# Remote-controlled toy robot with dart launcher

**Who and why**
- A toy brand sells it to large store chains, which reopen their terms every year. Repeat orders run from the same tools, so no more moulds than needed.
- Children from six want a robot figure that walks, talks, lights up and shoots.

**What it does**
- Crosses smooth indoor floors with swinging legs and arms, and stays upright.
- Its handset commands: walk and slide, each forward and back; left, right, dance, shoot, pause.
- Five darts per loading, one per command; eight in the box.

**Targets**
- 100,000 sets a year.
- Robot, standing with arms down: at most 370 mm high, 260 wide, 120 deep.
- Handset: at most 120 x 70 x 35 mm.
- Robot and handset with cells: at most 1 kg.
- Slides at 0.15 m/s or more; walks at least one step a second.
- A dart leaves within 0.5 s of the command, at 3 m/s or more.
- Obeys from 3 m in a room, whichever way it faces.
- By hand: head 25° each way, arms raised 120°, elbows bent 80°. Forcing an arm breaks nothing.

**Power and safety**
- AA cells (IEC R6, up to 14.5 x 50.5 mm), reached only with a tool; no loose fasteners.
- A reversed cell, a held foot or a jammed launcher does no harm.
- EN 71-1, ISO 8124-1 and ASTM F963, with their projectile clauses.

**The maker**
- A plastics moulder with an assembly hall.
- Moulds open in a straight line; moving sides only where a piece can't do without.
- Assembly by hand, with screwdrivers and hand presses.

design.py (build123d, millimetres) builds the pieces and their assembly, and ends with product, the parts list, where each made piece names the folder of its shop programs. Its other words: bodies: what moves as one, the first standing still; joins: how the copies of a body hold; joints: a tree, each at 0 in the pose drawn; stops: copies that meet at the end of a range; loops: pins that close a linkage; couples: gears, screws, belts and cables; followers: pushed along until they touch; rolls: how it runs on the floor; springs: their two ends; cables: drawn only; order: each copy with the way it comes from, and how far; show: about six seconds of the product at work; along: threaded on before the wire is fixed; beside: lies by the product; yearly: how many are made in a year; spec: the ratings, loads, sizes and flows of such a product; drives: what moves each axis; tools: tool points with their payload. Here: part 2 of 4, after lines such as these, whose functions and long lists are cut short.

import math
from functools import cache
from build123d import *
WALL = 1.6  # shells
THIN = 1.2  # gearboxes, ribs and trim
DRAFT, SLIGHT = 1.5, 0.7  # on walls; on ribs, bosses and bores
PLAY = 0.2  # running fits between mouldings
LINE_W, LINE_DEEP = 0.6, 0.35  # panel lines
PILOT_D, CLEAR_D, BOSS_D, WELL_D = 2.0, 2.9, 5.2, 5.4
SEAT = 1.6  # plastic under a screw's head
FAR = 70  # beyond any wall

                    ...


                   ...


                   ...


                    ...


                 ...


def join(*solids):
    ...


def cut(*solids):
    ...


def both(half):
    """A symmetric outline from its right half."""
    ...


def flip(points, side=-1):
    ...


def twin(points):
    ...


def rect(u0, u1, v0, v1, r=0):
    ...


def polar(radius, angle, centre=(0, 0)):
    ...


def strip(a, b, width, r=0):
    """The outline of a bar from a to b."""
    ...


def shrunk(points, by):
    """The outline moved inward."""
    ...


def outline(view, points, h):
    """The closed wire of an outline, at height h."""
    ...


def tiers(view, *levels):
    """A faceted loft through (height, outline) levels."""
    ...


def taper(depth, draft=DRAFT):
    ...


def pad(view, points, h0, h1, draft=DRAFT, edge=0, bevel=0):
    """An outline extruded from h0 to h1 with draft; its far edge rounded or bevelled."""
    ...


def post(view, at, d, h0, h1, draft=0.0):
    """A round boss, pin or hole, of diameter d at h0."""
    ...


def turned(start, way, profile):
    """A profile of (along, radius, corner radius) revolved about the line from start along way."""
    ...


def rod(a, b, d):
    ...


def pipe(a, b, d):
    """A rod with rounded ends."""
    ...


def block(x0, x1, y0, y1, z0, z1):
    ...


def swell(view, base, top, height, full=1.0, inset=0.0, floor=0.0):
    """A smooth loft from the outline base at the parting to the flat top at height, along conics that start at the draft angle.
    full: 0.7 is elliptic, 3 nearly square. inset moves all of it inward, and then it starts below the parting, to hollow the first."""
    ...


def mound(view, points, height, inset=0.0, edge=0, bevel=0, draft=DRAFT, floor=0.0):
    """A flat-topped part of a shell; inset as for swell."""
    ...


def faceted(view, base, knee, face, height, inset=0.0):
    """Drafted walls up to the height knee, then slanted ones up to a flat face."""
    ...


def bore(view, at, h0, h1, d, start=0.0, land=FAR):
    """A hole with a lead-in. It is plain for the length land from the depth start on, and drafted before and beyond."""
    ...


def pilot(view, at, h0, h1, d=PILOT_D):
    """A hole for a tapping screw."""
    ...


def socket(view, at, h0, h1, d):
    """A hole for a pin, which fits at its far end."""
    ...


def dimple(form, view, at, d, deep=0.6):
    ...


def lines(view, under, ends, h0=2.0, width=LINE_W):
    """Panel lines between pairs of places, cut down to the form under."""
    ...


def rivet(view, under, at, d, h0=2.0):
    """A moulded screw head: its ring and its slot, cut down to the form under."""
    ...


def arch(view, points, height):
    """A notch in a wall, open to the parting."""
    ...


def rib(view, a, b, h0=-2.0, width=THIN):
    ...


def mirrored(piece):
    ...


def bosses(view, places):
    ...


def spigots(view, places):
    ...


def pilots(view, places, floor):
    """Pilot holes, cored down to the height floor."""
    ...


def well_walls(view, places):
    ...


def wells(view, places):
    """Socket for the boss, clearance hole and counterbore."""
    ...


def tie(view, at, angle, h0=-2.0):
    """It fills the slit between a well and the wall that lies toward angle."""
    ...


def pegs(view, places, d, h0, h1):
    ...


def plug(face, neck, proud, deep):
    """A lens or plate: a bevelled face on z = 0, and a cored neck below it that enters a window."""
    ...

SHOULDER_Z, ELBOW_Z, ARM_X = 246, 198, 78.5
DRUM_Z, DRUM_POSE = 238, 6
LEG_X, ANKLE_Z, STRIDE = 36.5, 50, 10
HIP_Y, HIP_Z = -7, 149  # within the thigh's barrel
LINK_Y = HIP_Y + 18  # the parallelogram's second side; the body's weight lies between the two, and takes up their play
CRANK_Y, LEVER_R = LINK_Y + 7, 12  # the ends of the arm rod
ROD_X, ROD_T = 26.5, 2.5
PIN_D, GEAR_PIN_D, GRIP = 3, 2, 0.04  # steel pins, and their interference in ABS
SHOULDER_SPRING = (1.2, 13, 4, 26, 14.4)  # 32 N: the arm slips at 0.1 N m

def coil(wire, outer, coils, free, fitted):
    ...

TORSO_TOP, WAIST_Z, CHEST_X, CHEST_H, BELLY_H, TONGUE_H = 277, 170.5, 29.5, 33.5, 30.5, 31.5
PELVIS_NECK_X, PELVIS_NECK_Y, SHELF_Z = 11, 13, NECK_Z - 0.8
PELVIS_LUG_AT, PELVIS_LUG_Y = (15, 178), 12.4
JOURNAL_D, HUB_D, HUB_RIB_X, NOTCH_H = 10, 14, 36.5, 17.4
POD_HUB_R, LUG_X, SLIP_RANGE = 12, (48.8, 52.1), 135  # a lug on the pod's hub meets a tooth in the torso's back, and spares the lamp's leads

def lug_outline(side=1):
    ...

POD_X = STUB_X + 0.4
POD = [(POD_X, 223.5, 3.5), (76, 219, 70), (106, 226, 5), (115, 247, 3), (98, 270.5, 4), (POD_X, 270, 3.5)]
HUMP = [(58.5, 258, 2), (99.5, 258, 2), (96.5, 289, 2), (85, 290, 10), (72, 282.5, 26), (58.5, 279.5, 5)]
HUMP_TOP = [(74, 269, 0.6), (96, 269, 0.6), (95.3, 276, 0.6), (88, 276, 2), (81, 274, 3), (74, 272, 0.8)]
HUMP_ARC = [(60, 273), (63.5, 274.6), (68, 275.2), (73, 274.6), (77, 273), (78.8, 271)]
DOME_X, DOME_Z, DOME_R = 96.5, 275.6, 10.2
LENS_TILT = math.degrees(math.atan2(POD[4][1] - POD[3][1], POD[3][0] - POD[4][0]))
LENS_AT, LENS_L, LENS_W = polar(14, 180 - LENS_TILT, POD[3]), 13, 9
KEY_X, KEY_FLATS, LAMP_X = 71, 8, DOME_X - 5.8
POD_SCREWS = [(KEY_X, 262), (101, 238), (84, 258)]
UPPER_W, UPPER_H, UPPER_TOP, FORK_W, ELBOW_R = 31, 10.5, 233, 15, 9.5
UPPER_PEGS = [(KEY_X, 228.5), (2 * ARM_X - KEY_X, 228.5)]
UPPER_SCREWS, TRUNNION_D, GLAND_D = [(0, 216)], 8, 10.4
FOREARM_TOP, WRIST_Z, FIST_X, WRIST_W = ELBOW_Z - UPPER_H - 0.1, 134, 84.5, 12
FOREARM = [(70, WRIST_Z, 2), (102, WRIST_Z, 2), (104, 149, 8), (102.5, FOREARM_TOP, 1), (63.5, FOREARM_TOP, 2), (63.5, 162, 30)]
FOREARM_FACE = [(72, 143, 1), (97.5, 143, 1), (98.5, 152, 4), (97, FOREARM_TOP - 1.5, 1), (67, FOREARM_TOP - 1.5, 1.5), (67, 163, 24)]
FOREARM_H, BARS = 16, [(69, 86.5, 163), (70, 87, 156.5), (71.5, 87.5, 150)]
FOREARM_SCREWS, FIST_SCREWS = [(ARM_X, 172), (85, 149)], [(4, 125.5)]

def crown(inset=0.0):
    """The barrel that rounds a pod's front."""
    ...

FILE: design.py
@cache
def pod_body(view, inset=0.0):
    body = (mound(view, POD, 30, inset) & (crown(inset) if view is FRONT else crown(inset).mirror(Plane.XZ))).solid()
    return body.fillet(2 - inset, body.faces().sort_by(SortBy.AREA)[-1].edges()) if inset < 1 else body


@cache
def hump(view, inset=0.0):
    return swell(view, HUMP, HUMP_TOP, 16.5, 0.9, inset)


@cache
def pod_form(view, inset=0.0):
    return pod_body(view, inset).fuse(hump(view, inset))


def pod_hub(view):
    """It turns in the stub's end wall, between a flange and a shoulder."""
    r, end = POD_HUB_R, LUG_X[0] - 0.2
    profile = [(end, 0), (end, r - WALL - 0.1), (end + 0.1, r), (52.5, r), (52.65, r + 2), (54.2, r + 2), (54.35, r), (56.7, r), (56.85, r + 2), (POD_X + 1, r + 2), (POD_X + 1, 0)]
    return turned((0, 0, SHOULDER_Z), (1, 0, 0), profile) & pad(view, rect(40, 70, 220, 270), 0, 20, 0)


def pod_notches(view, grow=0.0):
    """Openings that the core forms: for spring, journal, upper arm, dome and lens."""
    room = turned((0, 0, SHOULDER_Z), (1, 0, 0), [(30, 0), (30, POD_HUB_R - WALL + grow), (POD_X - 0.3, POD_HUB_R - WALL + grow), (POD_X, 0)])
    lens = strip(polar(-4, 90 - LENS_TILT, LENS_AT), polar(30, 90 - LENS_TILT, LENS_AT), LENS_L + 2 * grow)
    return [room, rod((30, 0, SHOULDER_Z), (62, 0, SHOULDER_Z), JOURNAL_D + 0.1 + 2 * grow), rod((DOME_X - 2.6, 0, DOME_Z), (140, 0, DOME_Z), 2 * (DOME_R + 0.1 + grow)),
            arch(view, rect(ARM_X - UPPER_W / 2 - 0.1 - grow, ARM_X + UPPER_W / 2 + 0.1 + grow, 190, 226), UPPER_H + 0.1 + grow), arch(view, lens, LENS_W / 2 + grow)]


def dome_groove(grow=0.0):
    return rod((DOME_X - 3.2 - grow, 0, DOME_Z), (DOME_X - 1.6 + grow, 0, DOME_Z), 2 * (DOME_R + 0.9 + grow))


def pod_half(view):
    with BuildPart() as part:
        join(pod_form(view), pod_hub(view), *[pad(view, lug_outline(), POD_HUB_R - 2, 16.4, SLIGHT)] * (view is FRONT))
        cut(*[dimple(hump(view), view, at, 2.5, 0.7) for at in ((87, 280.5), (83, 276.5), (88, 274.8))])
        cut(*lines(view, hump(view, LINE_DEEP), [((92.3, 288), (94, 271.5)), *zip(HUMP_ARC, HUMP_ARC[1:])], 5))
        cut(*lines(view, pod_body(view, LINE_DEEP), [((60, 239.5), (88, 241.5)), ((88.4, 241.3), (93, 238.3)), ((93.5, 238.2), (108.5, 239.2))], 6))
        vents = [[(93.5, 244.3), (96, 241), (101.5, 241.3), (103, 244.8)], [(105.3, 245), (104.3, 241.5), (108.8, 241.8), (110.3, 245.3)]]
        slats = [rib(view, (92, 242.6), (112, 243.4), width=0.5), rib(view, (99.5, 240), (99, 246), width=0.5)]
        cut(*[pad(view, vent, 6, 30, 0).cut(pod_body(view, 0.55), *slats) for vent in vents])
        inside = [rib(view, (KEY_X, UPPER_TOP + 1), (KEY_X, 290), width=WALL), rib(view, (LAMP_X + 1.8, 268), (LAMP_X + 1.8, 295)), *pegs(view, UPPER_PEGS, 4, UPPER_H - 2.5, FAR)]
        inside += [rib(view, (u, 210), (u, UPPER_TOP + 2), UPPER_H + 0.15, THIN) for u, _ in UPPER_PEGS]  # they brace the pegs, and bed the upper arm
        cut(pod_form(view, WALL).cut(*inside, *(bosses if view is FRONT else well_walls)(view, POD_SCREWS)))
        cut(*pod_notches(view), dome_groove(), rod((LAMP_X - 1, 0, DOME_Z), (LAMP_X + 4, 0, DOME_Z), 3.04))
        cut(arch(view, rect(KEY_X - 3, KEY_X + 3, SHOULDER_Z - KEY_FLATS / 2 - 0.1, SHOULDER_Z + KEY_FLATS / 2 + 0.1), JOURNAL_D / 2 + 0.05))
        if view is FRONT:
            join(*spigots(view, POD_SCREWS))
            cut(*pilots(view, POD_SCREWS, 14))
        else:
            cut(*wells(view, POD_SCREWS))
    return part.part


@cache
def make_left_pod_front():
    return pod_half(FRONT)


@cache
def make_left_pod_back():
    return pod_half(BACK)


@cache
def make_right_pod_front():
    return mirrored(make_left_pod_front())


@cache
def make_right_pod_back():
    return mirrored(make_left_pod_back())


@cache
def make_shoulder_dome():
    r = DOME_R
    profile = [(-3, r - THIN), (-3, r + 0.75), (-1.8, r + 0.75), (-1.8, r), (7, r - 0.2, 6.5), (8.6, 0), (8.6 - THIN, 0), (5.9, r - THIN - 0.2, 5.3)]
    with BuildPart() as part:
        join(turned((0, 0, 0), (0, 0, 1), profile))
    return part.part


@cache
def make_shoulder_lens():
    return plug(rect(-LENS_L / 2 - 1.2, LENS_L / 2 + 1.2, -LENS_W / 2 - 1.4, LENS_W / 2 + 1.4, 1.5), rect(-LENS_L / 2 + 0.15, LENS_L / 2 - 0.15, -LENS_W / 2 + 0.1, LENS_W / 2 - 0.1, 0.5), 2.4, 1.8)


def knuckle(view, u0, u1, v0, v1, height, end, inset=0.0):
    """A flat part of a shell whose lower (end = 0) or upper (end = -1) edge is rounded about the elbow."""
    solid = mound(view, rect(u0, u1, v0, v1), height, inset, draft=1)
    top = solid.faces().sort_by(Axis((0, 0, 0), view(0, 0, 1)))[-1]
    return solid.fillet(ELBOW_R - 0.4 - inset, [top.edges().sort_by(Axis.Z)[end]])


def fork_slot(view, side_wall=0.0, top_wall=0.0, draft=-1):
    return pad(view, rect(-FORK_W / 2 - side_wall, FORK_W / 2 + side_wall, 170, ELBOW_Z + ELBOW_R + 0.1 + top_wall), -1, 20, draft)


@cache
def upper_arm_form(view, inset=0.0):
    body = knuckle(view, -UPPER_W / 2, UPPER_W / 2, ELBOW_Z - ELBOW_R, UPPER_TOP, UPPER_H, 0, inset)
    return body.cut(fork_slot(view, 2 * inset, inset))


def trunnion_seats(grow=0.0):
    return [rod((-FORK_W / 2 - 4.5, 0, ELBOW_Z), (FORK_W / 2 + 4.5, 0, ELBOW_Z), TRUNNION_D + 0.3), rod((-FORK_W / 2 - 2, 0, ELBOW_Z), (FORK_W / 2 + 2, 0, ELBOW_Z), GLAND_D + 2 * grow)]


def upper_arm_half(view):
    with BuildPart() as part:
        join(upper_arm_form(view))
        cut(*[pad(view, [(side * 13.4, 180), (side * 17, 180), (side * 17, 224), (side * 13.4, 224)], UPPER_H - 0.5, 12, 0) for side in (1, -1)], pad(view, rect(-14, 14, 212.2, 212.9), UPPER_H - LINE_DEEP, 12, 0))
        cut(upper_arm_form(view, WALL).cut(*(bosses if view is FRONT else well_walls)(view, UPPER_SCREWS)))
        cut(*trunnion_seats(), *[post(view, (u - ARM_X, v), 4.15, UPPER_H - 2, UPPER_H + 1) for u, v in UPPER_PEGS])
        if view is FRONT:
            join(*spigots(view, UPPER_SCREWS))
            cut(*pilots(view, UPPER_SCREWS, 8))
        else:
            cut(*wells(view, UPPER_SCREWS))
    return part.part


@cache
def make_upper_arm_front():
    return upper_arm_half(FRONT)


@cache
def make_upper_arm_back():
    return upper_arm_half(BACK)


@cache
def forearm_body(view, inset=0.0):
    low, knee = -0.3 * inset, 10.5 - 0.4 * inset
    return tiers(view, (low, shrunk(FOREARM, inset)), (knee, shrunk(FOREARM, inset + taper(knee - low, 1))), (FOREARM_H - inset, shrunk(FOREARM_FACE, 0.5 * inset)))


@cache
def forearm_form(view, inset=0.0):
    u0, u1 = ARM_X - FORK_W / 2 + PLAY, ARM_X + FORK_W / 2 - PLAY
    if view is FRONT:
        tongue = knuckle(view, u0, u1, 180, ELBOW_Z + ELBOW_R, ELBOW_R, -1, inset)
    else:  # square behind: the heel stops the elbow
        tongue = mound(view, rect(u0, u1, 180, ELBOW_Z + ELBOW_R + 0.05), ELBOW_R - 0.5, inset, draft=SLIGHT)
    guard = mound(view, [(94.5, 170, 1), (103.6, 170, 1), (103.6, 197, 8), (99.5, 204, 2.5), (94.5, 204, 1)], 10, inset, bevel=1.6)
    plates = [mound(view, [(96, 172, 1), (108.5, 173, 2), (108.5, 192.5, 3), (104, 195.5, 1), (96, 195.5, 1)], 7.5, inset, bevel=1.2),
              mound(view, [(96, 138, 1), (107, 139, 3), (110, 150, 10), (109, 169.5, 2), (96, 170.5, 1)], 8.5, inset, bevel=1.2)]
    return forearm_body(view, inset).fuse(tongue, guard, *plates)


def wrist_notch(view, grow=0.0):
    return arch(view, rect(FIST_X - WRIST_W / 2 - 0.1 - grow, FIST_X + WRIST_W / 2 + 0.1 + grow, 110, WRIST_Z + 3), WRIST_W / 2 + 0.1 + grow)


def forearm_half(view):
    reach = FORK_W / 2 + 4.2
    trunnion = turned((ARM_X, 0, ELBOW_Z), (1, 0, 0), [(-reach - 0.3, 0), (-reach, TRUNNION_D / 2 - 0.4), (-reach + 0.4, TRUNNION_D / 2), (reach - 0.4, TRUNNION_D / 2), (reach, TRUNNION_D / 2 - 0.4), (reach + 0.3, 0)])
    with BuildPart() as part:
        join(forearm_form(view), trunnion & pad(view, rect(50, 110, 180, 220), 0, 9, 0))
        if view is FRONT:
            cut(pad(view, [(67.8, 166.5), (68.3, 160), (71.5, 146.8), (88.5, 146.8), (88.5, 163.5), (91, 166.5)], FOREARM_H - 0.4, 20, 0))
            join(*[pipe(view(a, z, FOREARM_H - 0.5), view(b, z, FOREARM_H - 0.5), 3.2) for a, b, z in BARS])
            cut(pad(view, rect(ARM_X - 7, ARM_X + 7, 171, 179), FOREARM_H - 0.6, 20, 0))
            join(pad(view, rect(ARM_X - 7, ARM_X + 7, 179.6, 185), FOREARM_H - 1, FOREARM_H + 1, bevel=0.8))
            barrel = [(151.5, 0), (152, 1.3, 1), (160.5, 2.7), (160.5, 3), (167.4, 3), (167.7, 2.7), (168, 3), (171, 3, 0.5), (171.3, 2.2), (184, 2.2, 1.8), (184, 0)]
            join(turned(view(97, 0, 14.3), (0, 0, 1), barrel))
            cut(*lines(view, forearm_body(view, LINE_DEEP), [((90.7, 166.3), (86.3, 171)), ((86.1, 171.3), (86.1, 187))], 11))
            cut(*[pad(view, rect(u, u + 2.4, v0, v1, 0.4), h - 0.5, 20, 0) for u, v0, v1, h in ((104.3, 180.5, 191, 7.5), (105, 159.5, 167.5, 8.5), (104.3, 176.8, 177.4, 7.5), (104.3, 174.8, 175.4, 7.5))])  # side plates' windows
        cut(*lines(view, forearm_body(view, LINE_DEEP), [((67, 146.2), (103.5, 146.2))], 11))
        cut(forearm_form(view, WALL).cut(*(bosses if view is FRONT else well_walls)(view, FOREARM_SCREWS)))
        cut(wrist_notch(view))
        if view is FRONT:
            join(*spigots(view, FOREARM_SCREWS))
            cut(*pilots(view, FOREARM_SCREWS, 13))
        else:
            cut(*wells(view, FOREARM_SCREWS))
    return part.part


@cache
def make_left_forearm_front():
    return forearm_half(FRONT)


@cache
def make_left_forearm_back():
    return forearm_half(BACK)


@cache
def make_right_forearm_front():
    return mirrored(make_left_forearm_front())


@cache
def make_right_forearm_back():
    return mirrored(make_left_forearm_back())


@cache
def fist_form(view, inset=0.0):
    """About the seam; LEFT is the back of the hand, RIGHT the palm with the thumb."""
    hand = mound(view, [(-12, 109.5, 5), (12, 109.5, 5), (11.5, WRIST_Z - 0.1, 3.5), (-11.5, WRIST_Z - 0.1, 3.5)], 13 if view is LEFT else 10.5, inset, edge=3)
    parts = [mound(view, rect(-WRIST_W / 2, WRIST_W / 2, 128, WRIST_Z + 4.6, 0.5), WRIST_W / 2, inset, draft=1)]
    if view is RIGHT:
        parts.append(swell(view, [(-13.3, 113, 3), (-1.5, 113, 4), (-1, 132.5, 4), (-12.6, 132.5, 4)], [(-10, 115.5, 1), (-5.5, 115.5, 1), (-5.5, 121, 1), (-10, 121, 1)], 18.5, 1.1, inset))
    return hand.fuse(*parts)


def fist_half(view):
    with BuildPart() as part:
        join(fist_form(view), pad(view, rect(-8, 8, WRIST_Z + WALL + 0.25, WRIST_Z + 4, 0.5), 0, 8, SLIGHT))
        for k in range(4):  # fingers
            y, low = 6.2 * (k - 1.5), (107.2, 106, 106.2, 107.6)[k]
            join(swell(view, rect(y - 3.25, y + 3.25, low, 122, 3), rect(y - 0.8, y + 0.8, low + 7, 118, 0.6), 13.6 if view is LEFT else 12.4, 1.3))
        join(turned((0, -11, 115.5), (0, -1, 0), [(0, 0), (0, 5), (2.9, 5, 0.6), (3.3, 0)]) & pad(view, rect(-20, 0, 100, 130), 0, 9, 0))
        if view is LEFT:
            join(*[pad(view, rect(y - 2.6, y + 2.6, z - 2.6, z + 2.6, 2.4), 11.5, 15.3, bevel=0.5) for y in (-5.5, 5.5) for z in (120.5, 128)])
            cut(*[post(view, (y, z), 2.8, 15.4, 14.5, 5) for y in (-5.5, 5.5) for z in (120.5, 128)], pad(view, rect(-13, -11.1, 123.5, 130), 6.5, 14, -DRAFT))  # hollow knuckle studs, and a vent
        cut(fist_form(view, WALL).cut(*(bosses if view is LEFT else well_walls)(view, FIST_SCREWS)))
        if view is LEFT:
            join(*spigots(view, FIST_SCREWS))
            cut(*pilots(view, FIST_SCREWS, 10))
        else:
            cut(*wells(view, FIST_SCREWS))
    return part.part


@cache
def make_left_fist_outer():
    return fist_half(LEFT)


@cache
def make_left_fist_inner():
    return fist_half(RIGHT)


@cache
def make_right_fist_outer():
    return mirrored(make_left_fist_outer())


@cache
def make_right_fist_inner():
    return mirrored(make_left_fist_inner())


# The shoulder's slip coupling, along z from the robot's middle: flange, lever, spring, washer, clip
FLANGE_X, LEVER_X, SPRING_X, CLIP_X, JOURNAL_END = 29.4, 31.2, 38.6, 54, 75
JOURNAL_BORE, CLIP_GROOVE_D, CLIP_T, WASHER_T = 4.4, 8, 1.0, 1.0
LEVER_POST_D, LEVER_PIN_X, LEVER_PIN_L = 6.4, ROD_X - PLAY, 6  # the pin bottoms in its hole, so that its head leaves the rod free
LEVER_PIN_KNURL = (ROD_T + 2 * PLAY + 0.1, LEVER_PIN_L - 0.3)  # from the head; 3.1 over its crests, which pass the rod's eye


def journal_bore(end):
    """Each half of the bore is drawn to its own end."""
    middle = (FLANGE_X + JOURNAL_END) / 2
    return post(UP, (0, 0), JOURNAL_BORE, middle, middle + end * 40, -SLIGHT)


@cache
def make_shoulder_journal():
    r, groove = JOURNAL_D / 2, CLIP_GROOVE_D / 2
    profile = [(FLANGE_X - 0.3, 0), (FLANGE_X, 8.5), (LEVER_X - 0.1, 8.5), (LEVER_X, r), (CLIP_X, r), (CLIP_X, groove), (CLIP_X + CLIP_T + 0.05, groove), (CLIP_X + CLIP_T + 0.05, r), (JOURNAL_END - 0.5, r), (JOURNAL_END, r - 0.5), (JOURNAL_END + 0.2, 0)]
    with BuildPart() as part:
        join(turned((0, 0, 0), (0, 0, 1), profile))
        cut(journal_bore(1), journal_bore(-1))
        cut(*[block(side * KEY_FLATS / 2, side * 9, -9, 9, KEY_X - 1, KEY_X + 1) for side in (1, -1)])
    return part.part


@cache
def make_shoulder_lever():
    with BuildPart() as part:
        with BuildSketch(Plane.XY.offset(LEVER_X)):
            Circle(9)
            with Locations((0, -LEVER_R)):
                Circle(3.8)
            make_hull()
        extrude(amount=2.2)
        join(post(UP, (0, 0), HUB_D, LEVER_X + 2.2, SPRING_X, SLIGHT))
        join(post(UP, (0, -LEVER_R), LEVER_POST_D, LEVER_X, ROD_X + ROD_T + 0.1))
        cut(post(UP, (0, 0), JOURNAL_D + PLAY, LEVER_X - 0.01, SPRING_X + 1, -SLIGHT), bore(UP, (0, -LEVER_R), ROD_X + ROD_T + 0.1, LEVER_PIN_X + LEVER_PIN_L, PIN_D - 2 * GRIP))
    return part.part


def lever_pin_profile():
    r = PIN_D / 2
    return [(-1.8, 0), (-1.8, 2.2, 1.6), (0, 2.6), (0, r), (LEVER_PIN_L - 0.2, r), (LEVER_PIN_L, r - 0.2), (LEVER_PIN_L, 0)]


@cache
def make_lever_pin():  # its knurled tip bites into the lever, and the rod runs on its plain shank
    with BuildPart() as part:
        join(turned((0, 0, 0), (0, 0, 1), lever_pin_profile()))
    return part.part


@cache
def make_shoulder_spring():
    return coil(*SHOULDER_SPRING)


def bar(length, eyes, bores, width, thick, hub, spine=0, lead=0):
    """A link along x between two eyes, about its middle plane; spine is its height over the ribs, and lead the depth of a funnel in its first eye."""
    with BuildPart() as part:
        with BuildSketch():
            with Locations((length / 2, 0)):
                Rectangle(length, width)
        extrude(amount=thick / 2, both=True)
        join(*[post(UP, (x, 0), d, 0, way * hub / 2, 1) for x, d in zip((0, length), eyes) for way in (1, -1)],
             *[pad(UP, rect(0, length, -1.1, 1.1), 0, way * spine / 2) for way in (1, -1) if spine])
        cut(*[bore(UP, (x, 0), way * hub / 2, 0, d) for x, d in zip((0, length), bores) for way in (1, -1)])
        cut(*[post(UP, (0, 0), bores[0] + 2 * taper(lead, 30), way * hub / 2, way * (hub / 2 - lead - 0.5), 30) for way in (1, -1) if lead])
    return part.part


ROD_L = math.hypot(CRANK_Y + LEVER_R, SHOULDER_Z - HIP_Z)


@cache
def make_arm_rod():
    return bar(ROD_L, (6.8, 6.8), (PIN_D + PLAY, PIN_D + PLAY), 6.2, ROD_T - 0.1, ROD_T)


# ---------------------------------------------------------------- pelvis and legs (about the leg's seam; the left is drawn)
PELVIS = [(-20.5, WAIST_Z - 0.1, 2.8), (-21, 150, 14), (-17, 137, 4), (25, 137, 5), (25.5, WAIST_Z - 0.1, 2.8)]
PELVIS_X, PELVIS_SCREWS = 18.4, [(-13.5, 160), (3.5, 145)]
PELVIS_PLATE = [(-1, 143.6), (10.4, 144, 0.4), (9.9, 150, 0.4), (-1, 150.4)]  # it runs on to the seam and narrows outward, so that it leaves the mould
HIP_D, HIP_STEP, HIP_TIP_D, HIP_END, HIP_SCREW = 9, 27, 6.2, 33.2, (3, 12)  # a stepped post, which its screw reinforces
LEAN_RIBS = (HIP_Z - 8.8, HIP_Z + 16)  # the thigh leans on these when the foot is pushed aside
ROCKER_R, ROCKER_PIN_D, LINK_SHAFT_L, LINK_EYE_D, SNUG = 14.5, 4, 85, 6.4, 0.1  # SNUG: the play of the legs' greased pivots
CRANK_PIN_X, CRANK_PIN_L = 11.5, 20  # its grooved middle third ends within the thigh's boss, and rod and rocker run on its plain ends
KNEE_TOP = 113.2
THIGH = [(-11.5, KNEE_TOP + 0.1, 4), (17.5, KNEE_TOP + 0.1, 4), (20, 136, 30), (27.5, 162, 7), (19, 168.8, 9), (-8, 168, 9), (-14, 158, 10), (-13.3, 130, 30)]
THIGH_H, THIGH_OUTER_H, TENON, TENON_H = 16.5, 18, rect(-9, 16.5, 91.5, 118, 1.5), 12
BARREL_AT, BARREL_D = (-8.5, 146), 19
THIGH_SCREWS, SCOOP_D = [(-4.5, 160.4), (-4.5, 129)], 9  # the upper well opens in a scoop
KNEE_AT, SHIN_PEGS = (0, 109), [(-3, 96.5), (9, 96.5)]
SHIN_TOP, SHIN_BOTTOM, SHIELD_Y, PLATE_Z, CAP_AT = 101.5, 41, -23.3, 81, (-2, 50.5)
SHIN_SCREWS, TOWER_H = [(-5, 68), (-5, 85)], 10


@cache
def pelvis_form(view, inset=0.0):
    neck = mound(view, rect(-PELVIS_NECK_Y, PELVIS_NECK_Y, 162, WAIST_Z + 5.5, 0.5), PELVIS_NECK_X, inset, draft=1)
    return mound(view, PELVIS, PELVIS_X, inset, edge=2.2, draft=1).fuse(neck)


def swing_slot(view, y, d, h0, h1, turn=STRIDE):
    """The slot in which a pin, y behind the origin at the hip's height, swings about the hip."""
    radius, hip = y - HIP_Y, (HIP_Y, HIP_Z)
    with BuildSketch(Plane.YZ) as slot:
        SlotArc(Edge.make_three_point_arc(*(Vector(*polar(radius, a, hip)) for a in (-turn, 0, turn))), d)
    return Solid.extrude(slot.sketch.face().translate(view(0, 0, h0)), view(0, 0, h1 - h0))


def rocker_seat(grow=0.0):
    return rod((0, LINK_Y + 1.3, HIP_Z), (0, 50, HIP_Z), ROCKER_PIN_D + SNUG + 2 * grow)


def pelvis_half(view):
    hip, link, cheek = (HIP_Y, HIP_Z), (LINK_Y, HIP_Z), LEG_X - THIGH_H - 0.1
    with BuildPart() as part:
        join(pelvis_form(view), pad(view, rect(-PELVIS_NECK_Y - 2.5, PELVIS_NECK_Y + 2.5, WAIST_Z + 2.3, WAIST_Z + 4.3, 0.5), 0, PELVIS_NECK_X + 2, SLIGHT))
        side, surface = (1 if view is LEFT else -1), pelvis_form(view, -0.5)
        join(pad(FRONT, flip(PELVIS_PLATE, side), 15, 25, 0) & surface)
        join(post(view, hip, HIP_D + 3, PELVIS_X - 1, cheek), post(view, hip, HIP_D, cheek, HIP_STEP, SLIGHT), post(view, hip, HIP_TIP_D, HIP_STEP, HIP_END, SLIGHT))
        join(*[pad(view, rect(HIP_Y - 3, HIP_Y + 12, z - 0.9, z + 0.9, 0.6), PELVIS_X - 1, cheek) for z in LEAN_RIBS])
        u, v = PELVIS_LUG_AT  # a forked lug, by which the pelvis is screwed to the torso's back
        lug = pad(view, rect(PELVIS_LUG_Y - WALL - 0.4, PELVIS_LUG_Y, WAIST_Z + 4.2, v + 3), 0, u + 2.8, 0.5)
        join(lug.cut(pad(FRONT, flip(rect(u - CLEAR_D / 2, 30, v - CLEAR_D / 2, v + CLEAR_D / 2, 1.3), side), -20, 0, 0)))
        inside = [*pegs(view, [link], 5.8, PELVIS_X - 5, FAR), rib(view, (LINK_Y + 2.7, 130), (LINK_Y + 2.7, 180), width=WALL)]
        inside += [rib(view, (HIP_Y + u, 130), (HIP_Y + u, 180)) for u in (-3.4, 3.4)]  # they carry the hip's post
        cut(pelvis_form(view, WALL).cut(*inside, *(bosses if view is LEFT else well_walls)(view, PELVIS_SCREWS)))
        cut(rocker_seat(), swing_slot(view, CRANK_Y, PIN_D + 0.5, PELVIS_X - 3, PELVIS_X + 1, STRIDE + 1), bore(view, link, PELVIS_X, PELVIS_X - 5.1, PIN_D - GRIP))
        cut(post(view, hip, 4.6, PELVIS_X - 3, cheek - 0.6, 1), pilot(view, hip, HIP_END, HIP_END - HIP_SCREW[1] - 0.6, 0.8 * HIP_SCREW[0]))
        if view is LEFT:
            join(*spigots(view, PELVIS_SCREWS))
            cut(*pilots(view, PELVIS_SCREWS, 15))
        else:
            cut(*wells(view, PELVIS_SCREWS))
    return part.part


@cache
def make_left_pelvis():
    return pelvis_half(LEFT)


@cache
def make_right_pelvis():
    return pelvis_half(RIGHT)


@cache
def make_hip_rocker():
    """A seesaw with a fork for each leg's crank pin; z runs fore and aft."""
    jaw, half = PIN_D / 2 + 0.15 + 1, 2.7
    prong = [(10.2, 2.6, 0.8), (ROCKER_R, 2.5, 0), (ROCKER_R + 0.9, 2.8, 0), (ROCKER_R + 0.9, 5.2, 1), (10.2, 7.2, 3)]
    with BuildPart() as part:
        with BuildSketch():
            add(Face(outline(UP, both([(u, -v, r) for u, v, r in prong[::-1]] + prong), 0)))
            with GridLocations(2 * ROCKER_R, 2 * jaw, 2, 2):
                Circle(1)
        extrude(amount=half, both=True)
        cut(*[pad(UP, rect(side * 4.2, side * 8, -5, 5, 1), way * half, way * 1.1) for side in (1, -1) for way in (1, -1)])
        join(post(UP, (0, 0), 6, -3.2, -1), post(UP, (0, 0), 6, 1, 5.3, 1), post(UP, (0, 0), ROCKER_PIN_D, -5.2, 7.3))
        cut(post(UP, (0, 0), 1.8, 8, -1, SLIGHT), block(-3, 3, -0.45, 0.45, 6.2, 8))  # a blade in the slot holds it level while the legs go on
    return part.part


@cache
def thigh_form(view, inset=0.0):
    parts = [mound(view, TENON, TENON_H, inset, draft=1)]
    if view is LEFT:
        bulge = [(-11, 136, 8), (18.8, 136, 10), (26.9, 162, 7), (18.7, 168.3, 9), (-7.6, 167.5, 9), (-13.2, 158, 10)]
        parts.append(swell(view, bulge, [(-7, 146, 3), (10, 146, 3), (16, 157, 3), (13, 160, 3), (-6, 159.5, 3), (-8.5, 154, 3)], 23, 1.4, inset))
    height, r = (25, BARREL_D / 2 - inset) if view is LEFT else (6.5, BARREL_D / 2 - inset)
    edge = (1.5 if view is LEFT else 4.5) - 0.8 * inset
    parts.append(turned(view(*BARREL_AT, 0), view(0, 0, 1), [(-0.3 * inset, 0), (-0.3 * inset, r), (height - inset, r - taper(height), edge), (height - inset, 0)]))
    return mound(view, THIGH, THIGH_H if view is RIGHT else THIGH_OUTER_H, inset, edge=2.5 if view is RIGHT else 3.5, draft=1).fuse(*parts)


def thigh_notches(view, grow=0.0):
    """Openings that the core forms: below for link and leads, above for rod and leads."""
    top = [arch(view, rect(3 - grow, 20 + grow, 160.5, 200), 11 + grow)] * (view is RIGHT)
    return [arch(view, rect(-7 - grow, 14.5 + grow, 60, 94), TENON_H - 2.2 + grow), *top]


def hip_bore(grow=0.0):
    step = LEG_X - HIP_STEP - PLAY
    return [post(RIGHT, (HIP_Y, HIP_Z), d + SNUG + 0.05 + 2 * grow, h0, h1 - grow, SLIGHT) for d, h0, h1 in ((HIP_D, THIGH_H + 0.1, step), (HIP_TIP_D, step + PLAY, 3))]


def thigh_scoop(grow=0.0):
    """It opens toward the thigh's front corner."""
    mouth = pad(LEFT, strip(THIGH_SCREWS[0], polar(12, 135, THIGH_SCREWS[0]), SCOOP_D - 1 + 2 * grow), THIGH_OUTER_H - 0.8 - grow, FAR, -SLIGHT)
    return post(LEFT, THIGH_SCREWS[0], SCOOP_D + 2 * grow, 14 - grow, FAR, -SLIGHT).fuse(mouth)


def thigh_half(view):
    hip, link, crank, rod_h = (HIP_Y, HIP_Z), (LINK_Y, HIP_Z), (CRANK_Y, HIP_Z), LEG_X - ROD_X
    with BuildPart() as part:
        join(thigh_form(view))
        inside = pegs(view, [KNEE_AT], BOSS_D, 3.5, FAR)
        if view is RIGHT:
            inside += [*bosses(view, THIGH_SCREWS), *pegs(view, [hip], HIP_D + 2.8, LEG_X - HIP_END + PLAY, FAR), *pegs(view, [crank], 5.8, rod_h + PLAY, FAR)]
            inside += [rib(view, a, b, LEG_X - HIP_END + PLAY, 2.2) for a, b in ((THIGH_SCREWS[0], hip), (hip, THIGH_SCREWS[1]))]  # they brace the hip's boss
            inside += pegs(view, [link], 12.6, THIGH_H - 3, FAR)  # a pad round the stop's slot
            join(*[post(view, (u, 135), 2.4, THIGH_H - 1, THIGH_H + 1.2, 3) for u in (-7, 1)])  # studs
        else:
            inside += [*well_walls(view, THIGH_SCREWS), thigh_scoop(THIN), *pegs(view, [crank], 5.4, -2, FAR), rib(view, (LINK_Y, HIP_Z - 4), (LINK_Y, HIP_Z + 4), LINK_SHAFT_L / 2 - LEG_X + 0.4, WALL)]  # the rib keeps the shaft in
            for y, flare in ((LINK_Y - LINK_EYE_D / 2 - 1.1, -4), (LINK_Y + LINK_EYE_D / 2 + 0.85, 2)):  # a funnel leads the link's eye before its shaft
                inside += [rib(view, (y, HIP_Z + 5), (y, HIP_Z - 4.3)), rib(view, (y, HIP_Z - 4), (y + flare, HIP_Z - 12))]
        cut(thigh_form(view, WALL).cut(*inside))
        cut(*thigh_notches(view), pilot(view, KNEE_AT, TENON_H, 4.6), *[post(view, p, 4.15, TENON_H - 2, TENON_H + 1) for p in SHIN_PEGS])
        if view is RIGHT:
            join(*spigots(view, THIGH_SCREWS))
            cut(*pilots(view, THIGH_SCREWS, 13), *hip_bore(), post(view, hip, HIP_D + 1.4, THIGH_H + 0.1, THIGH_H - 1, 45), bore(view, crank, THIGH_H, rod_h - 1, PIN_D - GRIP))
            cut(swing_slot(view, LINK_Y, PIN_D + 2 * PLAY, THIGH_H - 3.1, THIGH_H + 1, STRIDE - math.degrees(PLAY / (LINK_Y - HIP_Y))))
        else:
            join(post(view, crank, 5.3, 0.5, -(rod_h - ROD_T - PLAY), SLIGHT))
            cut(*wells(view, THIGH_SCREWS), thigh_scoop(), socket(view, crank, -(rod_h - ROD_T - PLAY), CRANK_PIN_X + CRANK_PIN_L - LEG_X + PLAY, PIN_D + 0.05))
            cut(post(view, hip, 8.6, 15, 27, SLIGHT))  # the hip's screw passes
    return part.part


@cache
def make_left_thigh_outer():
    return thigh_half(LEFT)


@cache
def make_left_thigh_inner():
    return thigh_half(RIGHT)


@cache
def make_right_thigh_outer():
    return mirrored(make_left_thigh_outer())


@cache
def make_right_thigh_inner():
    return mirrored(make_left_thigh_inner())


@cache
def make_leg_link():
    return bar(HIP_Z - ANKLE_Z, (LINK_EYE_D, LINK_EYE_D), (PIN_D + SNUG, PIN_D + SNUG), 5.8, 2.8, 9.6, 7, 1.6)


@cache
def calf(view, inset=0.0):
    base = [(-16.4, 58, 2), (-15, SHIN_TOP, 1.5), (20, SHIN_TOP, 3), (25.5, 82, 25), (21, 58, 4)]
    return faceted(view, base, 13.5, [(-8, 66, 2), (-8.5, SHIN_TOP - 1.5, 1.5), (13, SHIN_TOP - 1.5, 3), (18, 82, 18), (14, 64, 4)], 24.6, inset)


@cache
def cuff(view, inset=0.0):
    base = [(-31, SHIN_BOTTOM, 0.8), (-26.5, 51, 6), (-17.3, 73, 1), (19, 70, 2), (21.5, SHIN_BOTTOM + 1, 2)]
    return faceted(view, base, 13, [(-29.6, SHIN_BOTTOM + 0.4, 0.8), (-25.2, 50.6, 6), (-18.2, 65.5, 1), (16, 64, 2), (19, SHIN_BOTTOM + 1.5, 2)], 21, inset)

@cache
def shin_form(view, inset=0.0):
    cap = turned(view(*CAP_AT, 0), view(0, 0, 1), [(12, 0), (12, 8.2 - inset), (25.3 - inset, 7.9 - inset, 1.6 - 0.6 * inset), (25.3 - inset, 0)])
    return calf(view, inset).fuse(cuff(view, inset), cap, mound(view, rect(-14.4, -3, 87, 100.6, 4), 22.4, inset, edge=3.4))


def shin_notches(view, grow=0.0):
    """Openings that the core forms: for the thigh's tenon and the foot's tower."""
    return [arch(view, rect(TENON[0][0] - 0.1 - grow, TENON[1][0] + 0.1 + grow, 99, 130), TENON_H + 0.1 + grow), arch(view, rect(-25.5 - grow, 18.6 + grow, 10, SHIN_BOTTOM + 3.6), 14 + grow)]


def shin_half(view):
    ankle = (HIP_Y, ANKLE_Z)
    with BuildPart() as part:
        join(shin_form(view))
        cut(*lines(view, calf(view, LINE_DEEP), [((-18, 86), (27, 86))], -1), *lines(view, cuff(view, LINE_DEEP), [((-30, 50.5), (-11.5, 50.5))], -1))
        cut(*lines(view, calf(view, LINE_DEEP), [((-7, 74), (4, 70)), ((4.3, 70), (15, 72))], 18), post(view, CAP_AT, 10, 24.9, 26).cut(post(view, CAP_AT, 8.6, 24, 27)))
        inside = [*pegs(view, SHIN_PEGS, 4, TENON_H - 2, FAR), *[rib(view, (u, v - 4.5), (u, SHIN_TOP + 1), TENON_H + 0.15) for u, v in SHIN_PEGS], *pegs(view, [ankle], 6.2, TOWER_H + PLAY, FAR)]
        cut(shin_form(view, WALL).cut(*inside, *(bosses if view is LEFT else well_walls)(view, SHIN_SCREWS)))
        cut(*shin_notches(view), socket(view, ankle, TOWER_H + PLAY, 20.3, PIN_D + SNUG))
        if view is LEFT:
            join(*spigots(view, SHIN_SCREWS))
            cut(*pilots(view, SHIN_SCREWS, 17))
        else:
            cut(*wells(view, SHIN_SCREWS))
    return part.part


@cache
def make_shin_left_half():
    return shin_half(LEFT)


@cache
def make_shin_right_half():
    return shin_half(RIGHT)


KNEE_H, KNEE_D = 25.4, 14.4


@cache
def knee_form(inset=0.0):
    collar = faceted(LEFT, rect(-15.2, 19.5, SHIN_TOP + 0.1, KNEE_TOP, 1.2), THIGH_OUTER_H + 0.3, rect(-10.5, 15, SHIN_TOP + 0.5, KNEE_TOP - 1.5, 1.2), 22.5, inset)
    r = KNEE_D / 2
    cap = turned(LEFT(*KNEE_AT, 0), (1, 0, 0), [(THIGH_OUTER_H + 0.1, 0), (THIGH_OUTER_H + 0.1, r), (KNEE_H, r - 0.2, 1.4), (KNEE_H, 0)])
    return collar if inset else collar.fuse(cap)


def knee_notches(grow=0.0):
    """Openings that the core forms: for the tenon, behind the shield, and for the plate."""
    hollow = [(-12, 66 - grow), (-12, 90.5 + grow), (SHIELD_Y + WALL - grow, 90.5 + grow), (SHIELD_Y + WALL - grow, 66 - grow)]
    return [arch(LEFT, rect(TENON[0][0] - 0.1 - grow, TENON[1][0] + 0.1 + grow, 80, 140), TENON_H + 0.1 + grow), arch(LEFT, hollow, 10 + grow), arch(LEFT, rect(-50, -20, PLATE_Z - 8.5 - grow, PLATE_Z + 8.5 + grow), 4.5 + grow)]


@cache
def make_knee_left_half():
    shield = [(SHIELD_Y - 0.8, 60, 0.5), (SHIELD_Y, 69, 5), (SHIELD_Y, 93, 1.2), (-15.4, 93, 0.3), (-16.4, 73.3, 0.3), (-17.55, 72.8, 0.3), (-22.7, 60.5, 0.3)]
    shield_side = [(SHIELD_Y + 1.9, 74.5, 0.5), (SHIELD_Y + 2, 77, 5), (SHIELD_Y + 2, 92, 1.2), (-15.8, 92, 0.3), (-16.7, 77, 0.3), (-17.8, 76, 0.3), (-20, 74.8, 0.3)]
    with BuildPart() as part:
        join(knee_form())
        join(tiers(LEFT, (0, rect(-17.2, -13.8, 104, 132.5, 0.8)), (7.3, rect(-17, -14, 104.2, 132.2, 0.8)), (12.8, rect(-16.4, -14.1, 104.4, 111, 0.8))))  # tab
        join(pad(LEFT, [(-20.3, 92, 1), (-19.3, 105.5, 1.5), (-14.9, 106.5, 0.3), (-15.45, 92, 0.3)], 0, 14.5, 1, bevel=1))
        join(tiers(LEFT, (0, shield), (10.6, shrunk(shield, 0.15)), (13, shield_side)))
        join(tiers(LEFT, *[(h, rect(SHIELD_Y - proud, SHIELD_Y + 0.3, 60.6, top, 0.3)) for h, proud, top in ((0, 1.4, 67), (3.2, 1.35, 66.9), (5.2, 0.9, 61.6))]))  # a wedge at the shield's foot
        cut(knee_form(WALL).cut(post(LEFT, KNEE_AT, WELL_D + 2 * THIN, TENON_H, FAR, -SLIGHT)))
        cut(*knee_notches())
        join(post(LEFT, KNEE_AT, WELL_D + 1, TENON_H, TENON_H + 1))
        cut(post(LEFT, KNEE_AT, CLEAR_D, TENON_H - 1, TENON_H + 2), post(LEFT, KNEE_AT, WELL_D, TENON_H + SEAT, 30, -SLIGHT))
    return part.part


@cache
def make_knee_right_half():
    return mirrored(make_knee_left_half())


@cache
def make_knee_plate():
    with BuildPart() as part:
        join(plug(rect(-6.2, 6.2, -10.3, 10.3, 2), rect(-4.4, 4.4, -8.35, 8.35, 0.5), 1.2, 1.8))
        cut(block(-0.15, 0.15, -11, 11, 1, 2))  # the shin's seam runs on over it
    return part.part


# ---------------------------------------------------------------- gears, module 0.5
MODULE, PRESSURE, SHIFT, BACKLASH = 0.5, math.radians(20), 0.3, 0.1  # full-depth teeth; a small pinion is shifted out, and its wheel takes all the backlash
BORE_D = GEAR_PIN_D + 0.1


def tooth_angle(teeth, shift, radius):
    """Half the angle that a tooth takes at that radius."""
    base, involute = MODULE * teeth / 2 * math.cos(PRESSURE), lambda a: math.tan(a) - a
    thick = MODULE * (math.pi / 2 + 2 * shift * math.tan(PRESSURE)) - BACKLASH * (SHIFT - shift) / (2 * SHIFT)
    return thick / (MODULE * teeth) + involute(PRESSURE) - involute(math.acos(min(base / radius, 1)))


def spur(teeth, shift, z0, z1, phase=0.0):
    """An involute gear about z, a tooth at the angle phase."""
    pitch = MODULE * teeth / 2
    root, tip = pitch + MODULE * (shift - 1.15), pitch + MODULE * (shift + 1)
    start, edges = max(root, pitch * math.cos(PRESSURE)), []
    start = start if start > root + 0.1 else root
    for k in range(teeth):
        at = lambda r, side, k=k: Vector(*polar(r, phase + 360 * k / teeth + side * math.degrees(tooth_angle(teeth, shift, r))), z0)
        flank = [start, (2 * start + tip) / 3, tip]
        edges += [Edge.make_line(at(root, -1), at(start, -1))] if start > root else []
        edges += [Edge.make_three_point_arc(*(at(r, -1) for r in flank)), Edge.make_line(at(tip, -1), at(tip, 1)), Edge.make_three_point_arc(*(at(r, 1) for r in flank[::-1]))]
        edges += [Edge.make_line(at(start, 1), at(root, 1))] if start > root else []
        edges.append(Edge.make_line(at(root, 1), at(root, -1, k + 1)))
    return Solid.extrude(Face(Wire(edges)), (0, 0, z1 - z0))


def apart(a, b):
    return MODULE * (a + b) / 2


def meshed(angle, teeth, toward, other):
    """The angle of a tooth of the gear that lies in the direction toward from one with a tooth at angle."""
    return toward + 180 + 180 / other - (angle - toward) * teeth / other


def bearing(a, b):
    return math.degrees(math.atan2(b[1] - a[1], b[0] - a[0]))


def gear_bore(z0, z1):
    return [bore(UP, (0, 0), end, (z0 + z1) / 2, BORE_D) for end in (z0, z1)]


# ---------------------------------------------------------------- feet
MOTOR_TEETH, CROWN_TEETH, PINION_TEETH, SECOND_TEETH, THIRD_TEETH, AXLE_TEETH = 9, 24, 10, 25, 30, 27  # 54 : 1
TYRE_D, TYRE_W, RIM_D, WHEEL_X, ROLLER_D = 26, 6, 21, 13.3, 11
AXLE_AT, ROLLER_AT = (24, TYRE_D / 2), (-47.8, ROLLER_D / 2)
THIRD_AT = polar(apart(PINION_TEETH, AXLE_TEETH), 160.5, AXLE_AT)
SECOND_AT = polar(apart(PINION_TEETH, THIRD_TEETH), 180, THIRD_AT)
CROWN_AT = polar(apart(PINION_TEETH, SECOND_TEETH), 180, SECOND_AT)
FOOT_MOTOR_Y = CROWN_AT[0] - 12
CROWN_SPAN, SECOND_SPAN, THIRD_SPAN, AXLE_SPAN = (-7.4, 3.4), (-10, 0.3), (-9.7, 0.1), (-2.8, 3)  # along their pins
CROWN_FACE, CROWN_FLOAT = 3.1, (0.04, 0.12)  # from the motor's axis; end play out of mesh and into it
BOX_H, SOLE_Z, SOLE_FLOOR, SEAM_Z, FOOT_TOP = 13, 2.2, 3.7, 11, 40.5
BOX = [(-52.5, SOLE_FLOOR, 1), (33.8, SOLE_FLOOR, 3), (33.8, 22.5, 5), (19, 28, 3), (-44.6, 28, 2), (-52.5, 12, 3)]
BOX_SCREWS = [(3.5, 33), (-47.3, 17.5)]
SOLE = both([(0, -60, 120), (24.2, -58.6, 2), (29.6, -49, 8), (31, -20, 120), (29, 41, 7), (0, 45.5, 60)])
FOOT_SCREWS = twin([(19, -36), (19.5, 3)])
SKIDS = (-58.6, 40.2)  # under toe and heel; the heel's keeps the robot from tipping back
INSTEP_AT, INSTEP_TILT = (-41.5, 36.75), math.degrees(math.atan2(7.5, 15))


def SOLE_VIEW(u, v, h): return Vector(u, v, SEAM_Z - h)
def COVER_VIEW(u, v, h): return Vector(u, v, SEAM_Z + h)


@cache
def make_motor_pinion():
    with BuildPart() as part:
        join(spur(MOTOR_TEETH, SHIFT, 0, 4))
        cut(bore(UP, (0, 0), 0, 4.5, GEAR_PIN_D - 0.06))
    return part.part


def crown_tooth(radius, tip):
    """Its section at that radius is the rack that the motor's pinion rolls on there."""
    rolling = radius * MOTOR_TEETH / CROWN_TEETH
    lean = math.tan(math.acos(MODULE * MOTOR_TEETH / 2 * math.cos(PRESSURE) / rolling))
    thick = 2 * rolling * (math.pi / MOTOR_TEETH - tooth_angle(MOTOR_TEETH, SHIFT, rolling)) - BACKLASH
    half = lambda depth: thick / 2 + lean * (depth - rolling)
    return Wire.make_polygon([(radius, side * half(depth), -depth) for side, depth in ((-1, CROWN_FACE + 0.05), (1, CROWN_FACE + 0.05), (1, tip), (-1, tip))])


@cache
def make_crown_gear():
    with BuildPart() as part:
        join(post(UP, (0, 0), 13.5, -4.2, -CROWN_FACE), spur(PINION_TEETH, SHIFT, CROWN_SPAN[0], -4.2), post(UP, (0, 0), 4.2, -CROWN_FACE, CROWN_SPAN[1], SLIGHT))
        tooth = Solid.make_loft([crown_tooth(5.8, 1.95), crown_tooth(6.65, 1.9)], ruled=True)
        join(*[tooth.rotate(Axis.Z, 360 * k / CROWN_TEETH) for k in range(CROWN_TEETH)])
        cut(*gear_bore(*CROWN_SPAN))
    return part.part


@cache
def make_second_gear():
    with BuildPart() as part:
        join(spur(SECOND_TEETH, -SHIFT, -7, -4.6), spur(PINION_TEETH, SHIFT, SECOND_SPAN[0], -7), post(UP, (0, 0), 3.7, -4.6, SECOND_SPAN[1], SLIGHT))
        cut(*gear_bore(*SECOND_SPAN))
    return part.part


@cache
def make_third_gear():
    with BuildPart() as part:
        join(spur(THIRD_TEETH, -SHIFT, THIRD_SPAN[0], -7.3), spur(PINION_TEETH, SHIFT, -7.3, THIRD_SPAN[1]))
        cut(*gear_bore(*THIRD_SPAN))
    return part.part


AXLE_D, AXLE_L = 2.5, 38


@cache
def make_axle_gear():
    with BuildPart() as part:
        join(spur(AXLE_TEETH, -SHIFT, AXLE_SPAN[0], -0.3), post(UP, (0, 0), 5.4, -0.3, AXLE_SPAN[1], 1))
        cut(bore(UP, (0, 0), AXLE_SPAN[0], AXLE_SPAN[1] + 1, AXLE_D - 0.08))
    return part.part


@cache
def make_axle():  # knurled under gear and wheels
    with BuildPart() as part:
        Cylinder(AXLE_D / 2, AXLE_L)
        chamfer(part.edges().filter_by(GeomType.CIRCLE), 0.3)
    return part.part


@cache
def make_wheel():
    r = RIM_D / 2
    profile = [(0, 0), (0, r + 1), (1, r + 1), (1, r), (TYRE_W, r - 0.1), (TYRE_W, r - 1.4), (1.4, r - 1.55), (1.4, 2.9), (TYRE_W, 2.8), (TYRE_W, 0)]
    with BuildPart() as part:
        join(turned((0, 0, 0), (0, 0, 1), profile))
        cut(bore(UP, (0, 0), 0, TYRE_W + 1, AXLE_D - 0.08))
    return part.part


@cache
def make_tyre():  # stretched on its rim
    with BuildPart() as part:
        join(turned((0, 0, 0), (0, 0, 1), [(1, RIM_D / 2 - 0.5), (1, TYRE_D / 2, 0.8), (TYRE_W, TYRE_D / 2 - 0.05, 0.8), (TYRE_W, RIM_D / 2 - 0.6)]))
    return part.part


@cache
def make_toe_roller():
    r = ROLLER_D / 2
    half = [(3, 0), (3, 2.2), (0.8, 2.4), (0.8, r - 1.6), (2.6, r - 1.4), (2.6, r - 0.25, 0.6), (0, r)]
    with BuildPart() as part:
        join(turned((0, 0, 0), (0, 0, 1), half + flip(half)[-2::-1]))
        cut(*gear_bore(-3, 3))
    return part.part


MOTOR_L, MOTOR_W, MOTOR_FLATS, MOTOR_NOSE, MOTOR_TAIL = 25, 20, 15, (6, 1.6), (10, 2)  # size 130


def cradle(view, place, width, height):
    """Ribs that hold a size 130 motor, and their notches. place(along, aside) gives the outline's points, along from the motor's face toward its shaft."""
    ribs = [rib(view, place(s, -12), place(s, 12)) for s in (THIN / 2 + 0.2, -5, -19, -MOTOR_L - THIN / 2 - 0.2)]
    axis = lambda s: view(*place(s, 0), 0)
    can = arch(view, [place(s, t) for s, t in ((-22, -width / 2 - 0.2), (-2, -width / 2 - 0.2), (-2, width / 2 + 0.2), (-22, width / 2 + 0.2))], height)
    return ribs, [can, rod(axis(-1), axis(2.2), MOTOR_NOSE[0] + 0.05), rod(axis(-MOTOR_L + 1), axis(-MOTOR_L - 2.2), MOTOR_TAIL[0] + 0.05)]


@cache
def gearbox_form(view, inset=0.0):
    tower = mound(view, rect(HIP_Y - 6, LINK_Y + 5.3, 22, ANKLE_Z + 6, 4), TOWER_H, inset, draft=1)
    return mound(view, BOX, BOX_H, inset, bevel=0.5, draft=SLIGHT).fuse(tower)


def gearbox_notches(view, grow=0.0):
    """Openings that the core forms: for roller, link and leads."""
    return [arch(view, rect(-70, -42 + grow, -20, 11.8 + grow), 3.3 + grow), arch(view, rect(LINK_Y - 5.5 - grow, 40, ANKLE_Z - 4.5 - grow, 80), 5 + grow), arch(view, rect(-39.5 - grow, -36 + grow, 25, 90), 3.5 + grow)]


def gearbox_half(view):
    ends = (THIRD_SPAN[1], AXLE_SPAN[1], SECOND_SPAN[1], 3) if view is LEFT else (-THIRD_SPAN[0], -THIRD_SPAN[0], -SECOND_SPAN[0], 3)
    hubs = [(CROWN_AT, abs(CROWN_SPAN[view is LEFT]) + CROWN_FLOAT[view is LEFT])] + [(at, end + PLAY) for at, end in zip((THIRD_AT, AXLE_AT, SECOND_AT, ROLLER_AT), ends)]
    ribs, notches = cradle(view, lambda s, t: (FOOT_MOTOR_Y + s, CROWN_AT[1] + t), MOTOR_W, MOTOR_FLATS / 2)
    ankle, link = (HIP_Y, ANKLE_Z), (LINK_Y, ANKLE_Z)
    with BuildPart() as part:
        join(gearbox_form(view))
        inside = [post(view, at, 5 if at == AXLE_AT else 4.2, h, FAR, -SLIGHT) for at, h in hubs] + pegs(view, [link], 6, 5, FAR) + pegs(view, [ankle], 6, 4, FAR)
        cut(gearbox_form(view, THIN).cut(*inside, *ribs, *(bosses if view is LEFT else well_walls)(view, BOX_SCREWS)))
        cut(*gearbox_notches(view), *notches)
        cut(*[socket(view, at, h, BOX_H - 0.9, GEAR_PIN_D + 0.03) for at, h in hubs if at != AXLE_AT], socket(view, AXLE_AT, hubs[2][1], BOX_H + 0.1, AXLE_D + 0.1))
        cut(socket(view, link, 5, 8.1, PIN_D - GRIP), socket(view, ankle, TOWER_H, 3.9, PIN_D - GRIP))
        if view is LEFT:
            join(*spigots(view, BOX_SCREWS))
            cut(*pilots(view, BOX_SCREWS, 8.5))
        else:
            cut(*wells(view, BOX_SCREWS))
    return part.part


@cache
def make_gearbox_left_half():
    return gearbox_half(LEFT)


@cache
def make_gearbox_right_half():
    return gearbox_half(RIGHT)


@cache
def sole_form(inset=0.0):
    return mound(SOLE_VIEW, SOLE, SEAM_Z - SOLE_Z, inset, bevel=1.2, draft=3)


@cache
def make_sole():
    deep, wall = SEAM_Z - SOLE_Z, SOLE_FLOOR - SOLE_Z
    with BuildPart() as part:
        join(sole_form(), *[pad(SOLE_VIEW, rect(-4.8, 4.8, y, y + 3.2, 1), deep - 1.5, deep + 1.5, 5) for y in SKIDS])
        fences = [rib(SOLE_VIEW, (side * (BOX_H + 0.8), -44), (side * (BOX_H + 0.8), 6), deep - wall - 2.8) for side in (1, -1)]  # they locate the gearbox
        fences += [rib(SOLE_VIEW, (-9, 34.6), (9, 34.6), deep - wall - 2.8), *[rib(SOLE_VIEW, (side * 6, -53.3), (side * 11, -53.3), deep - wall - 2.8) for side in (1, -1)]]
        cut(sole_form(wall).cut(*well_walls(SOLE_VIEW, FOOT_SCREWS), *fences))
        heel = pad(COVER_VIEW, shrunk(SOLE, 0.02), 0, 5.5, 1).cut(pad(COVER_VIEW, shrunk(SOLE, 1.35), -1, 7, -SLIGHT), pad(LEFT, [(-70, 0), (-4, 0), (-4, SEAM_Z), (2, 18), (-70, 18)], -40, 40, 0))
        join(heel)
        cut(*wells(SOLE_VIEW, FOOT_SCREWS), pad(UP, rect(-3.6, 3.6, ROLLER_AT[0] - 5.7, ROLLER_AT[0] + 5.7, 0.6), 1, SOLE_FLOOR + 0.5, 0))
        cut(*[pad(UP, rect(side * (WHEEL_X - 0.4), side * (WHEEL_X + TYRE_W + 0.7), AXLE_AT[0] - 10.2, AXLE_AT[0] + 10.2, 0.6), 1, SOLE_FLOOR + 0.5, 0) for side in (1, -1)])
    return part.part


@cache
def foot_form(inset=0.0):
    low = -0.3 * inset
    upper = tiers(COVER_VIEW, (low, shrunk(both([(21.4, -56.6, 1.5), (25.8, -46.6, 3), (25.8, 40, 6)]), inset)),
                  (22 - 0.6 * inset, shrunk(both([(21.2, -49, 1.5), (24.4, -41.7, 3), (24.4, 36, 6)]), inset * 0.9)),
                  (FOOT_TOP - SEAM_Z - inset, shrunk(both([(21, -34, 1.5), (23.9, -27.4, 3), (23.9, 27.5, 4)]), inset * 0.75)))
    rails = tiers(COVER_VIEW, (low, shrunk(both([(27.4, -48, 1), (29, -20, 90), (27.2, 36, 2)]), inset)), (17 - inset, shrunk(both([(26.4, -40, 1), (27.45, -20, 90), (25.85, 30, 2)]), inset)))
    return upper.fuse(rails, mound(COVER_VIEW, shrunk(SOLE, 1.5), 7, inset, bevel=1.2, draft=4))


INSTEP_SEAT = Plane((0, *INSTEP_AT), (1, 0, 0), (0, -math.sin(math.radians(INSTEP_TILT)), math.cos(math.radians(INSTEP_TILT))))


def ankle_opening():
    return pad(UP, both([(20.6, -31.4, 0.5), (21.6, -27, 3), (21.6, 24, 1.5)]), FOOT_TOP - 4, FOOT_TOP + 1, -SLIGHT)


@cache
def make_foot_cover():
    with BuildPart() as part:
        join(foot_form())
        toe = [(-56, 16), (-56.3, 18), (-50.2, 33.2), (-47, 34.1), (-47, 31), (-54, 16)]
        join(*[pad(LEFT, toe, side * 10, side * 20, 0) for side in (1, -1)])  # toe caps
        cut(*[groove for p in twin([(16, -43.5)]) for groove in rivet(COVER_VIEW, foot_form(LINE_DEEP), p, 4.4, 15)], *[INSTEP_SEAT * block(side * 15, side * 19.5, 3.2, 7.5, -LINE_DEEP, 1) for side in (1, -1)])
        cut(*[INSTEP_SEAT * block(side * 11.7, side * 12.3, -6, 8, -LINE_DEEP, 1) for side in (1, -1)])
        ties = [tie(COVER_VIEW, p, 90 - 90 * side, 14) for p, side in zip(FOOT_SCREWS[1::2], (1, -1))]
        holders = [rib(COVER_VIEW, (a, y), (b, y), z - SEAM_Z) for a, b, y, z in ((-30, -1.1, -33.4, BOX[3][1]), (1.1, 30, -33.4, BOX[3][1]), (-12, 12, 27, 25.3))]  # they hold the gearbox down, and guide its leads
        cut(foot_form(WALL).cut(*bosses(COVER_VIEW, FOOT_SCREWS), *ties, *holders))
        cut(ankle_opening(), pad(UP, rect(-7.5, 7.5, INSTEP_AT[0] - 5.6, INSTEP_AT[0] + 5.6, 0.6), 31, 42, 0))
        join(*spigots(COVER_VIEW, FOOT_SCREWS))
        cut(*pilots(COVER_VIEW, FOOT_SCREWS, 15))
    return part.part


@cache
def make_instep():
    with BuildPart() as part:
        join(plug(rect(-9, 9, -8, 8, 1), rect(-7.3, 7.3, -6.1, 5.3, 0.6), 1.1, 1.6))
        with BuildSketch(Plane.XY.offset(1.1)):
            with Locations((0, -3.9), (0, 3.9)):
                with GridLocations(1, 1.7, 1, 4):
                    RectangleRounded(16, 1, 0.3)
        extrude(amount=0.6)
    return part.part


# ---------------------------------------------------------------- launcher: drum, gears and striker lie about z, which points forward
BARRELS, BARREL_CIRCLE, BARREL_BORE, BARREL_BOSS = 5, 21, 4.9, 7.6
DRUM_R, DRUM_FACE, MUZZLE, DRUM_BACK, DRUM_GEAR = 15.5, 31, 34.8, 14, (14.5, 17.5)
DART_TAIL, TAIL_R, FINGER_L, FINGER_GRIP = DRUM_BACK - 1.7, 1.85, 10, 0.3  # a loaded dart's tail stands 1.2 mm into the hammer's stroke
DRUM_TEETH, CLUTCH_PINION, CLUTCH_TEETH, WORM_TEETH = 72, 24, 30, 24  # 216 : 1
RAMP_RISE, RAMP_R, BARREL_STEP = 4.5, 14.5, 360 / BARRELS  # greased ramps of 14 degrees cock the striker with 0.04 N m at most
PARK = 30  # the drum stops so far past a shot, with the hammer lifted and between two barrels, so that all five can be loaded
STRIKER_ANGLE, INDEX_ANGLE = 90 - DRUM_POSE + PARK, 90 - DRUM_POSE + 6 - BARREL_STEP  # the index switch drops off a ramp as the drum comes to park
CASE_Y, CASE_H = -8, 11.4
CASE = [(-22.9, 190.1, 4), (21.8, 190.1, 2.5), (21.3, 259, 20), (-21.3, 259, 20)]
CASE_SCREWS = [(15.5, 216), (-17, 223.8)]
DRUM_AT = (0, DRUM_Z)
CLUTCH_AT = polar(apart(DRUM_TEETH, CLUTCH_PINION), -109.5, DRUM_AT)
WORM_WHEEL_AT = polar(apart(CLUTCH_TEETH, PINION_TEETH), -130, CLUTCH_AT)
WORM_R, WORM_L, LEAD = 2.6, 9.4, math.pi * MODULE
WORM_Z = WORM_WHEEL_AT[1] - MODULE * WORM_TEETH / 2 - WORM_R - 0.05
LAUNCHER_MOTOR_X = WORM_WHEEL_AT[0] + 7
CASE_REAR, CASE_LEADS_AT = -CASE_Y - CASE_H, (15, 209.5)
CLUTCH_SPAN, CLUTCH_GEAR, WORM_WHEEL_SPAN = (2.8, 17.7), (11.3, 14.2), (6.6, 14.2)
CLUTCH_SHAFT_D, CLUTCH_SHAFT, COLLAR_D, COLLAR_T, RETAINER_D, RETAINER_T = 2.5, (-2.3, 20.4), 4, 0.8, 2, 0.4  # the retainer is an E-clip JIS B 2805, size 2
RETAINER_GROOVE = (CLUTCH_SPAN[0], CLUTCH_SPAN[0] + RETAINER_T + 0.1)
DRUM_PIN_D, DRUM_PIN_HEAD, DRUM_PIN_NECK, DRUM_PIN_TIP = 4, (7, 1.2), (5, 3), (3, 10)  # head, neck and tip: diameter and length
DRUM_BEARING_NOSE = -DRUM_BACK - CASE_Y + PLAY
STRIKER_R, STRIKER_W, STRIKER_SPAN, STRIKER_STROKE, LIP_T = 13, 8.4, (-4, 7.5), 5.2, 1.6  # as it stands fired, against the guide's lip
FOLLOWER_GAP, HAMMER_GAP = 0.2, 0.5  # the fired striker stays so far off the drum
STRIKER_LIFT = RAMP_RISE * PARK / BARREL_STEP - FOLLOWER_GAP
CAP_Z, CAP_T, CAP_SCREWS = STRIKER_SPAN[0] - STRIKER_STROKE, 1.4, twin([(7.6, 0)])
INDEX_BOX, INDEX_Z, INDEX_TRAVEL, INDEX_PRESS = (6, 4, 5), 7.5, 1.5, 1  # detector switch: its body, its face, and how far its plunger goes and is pressed
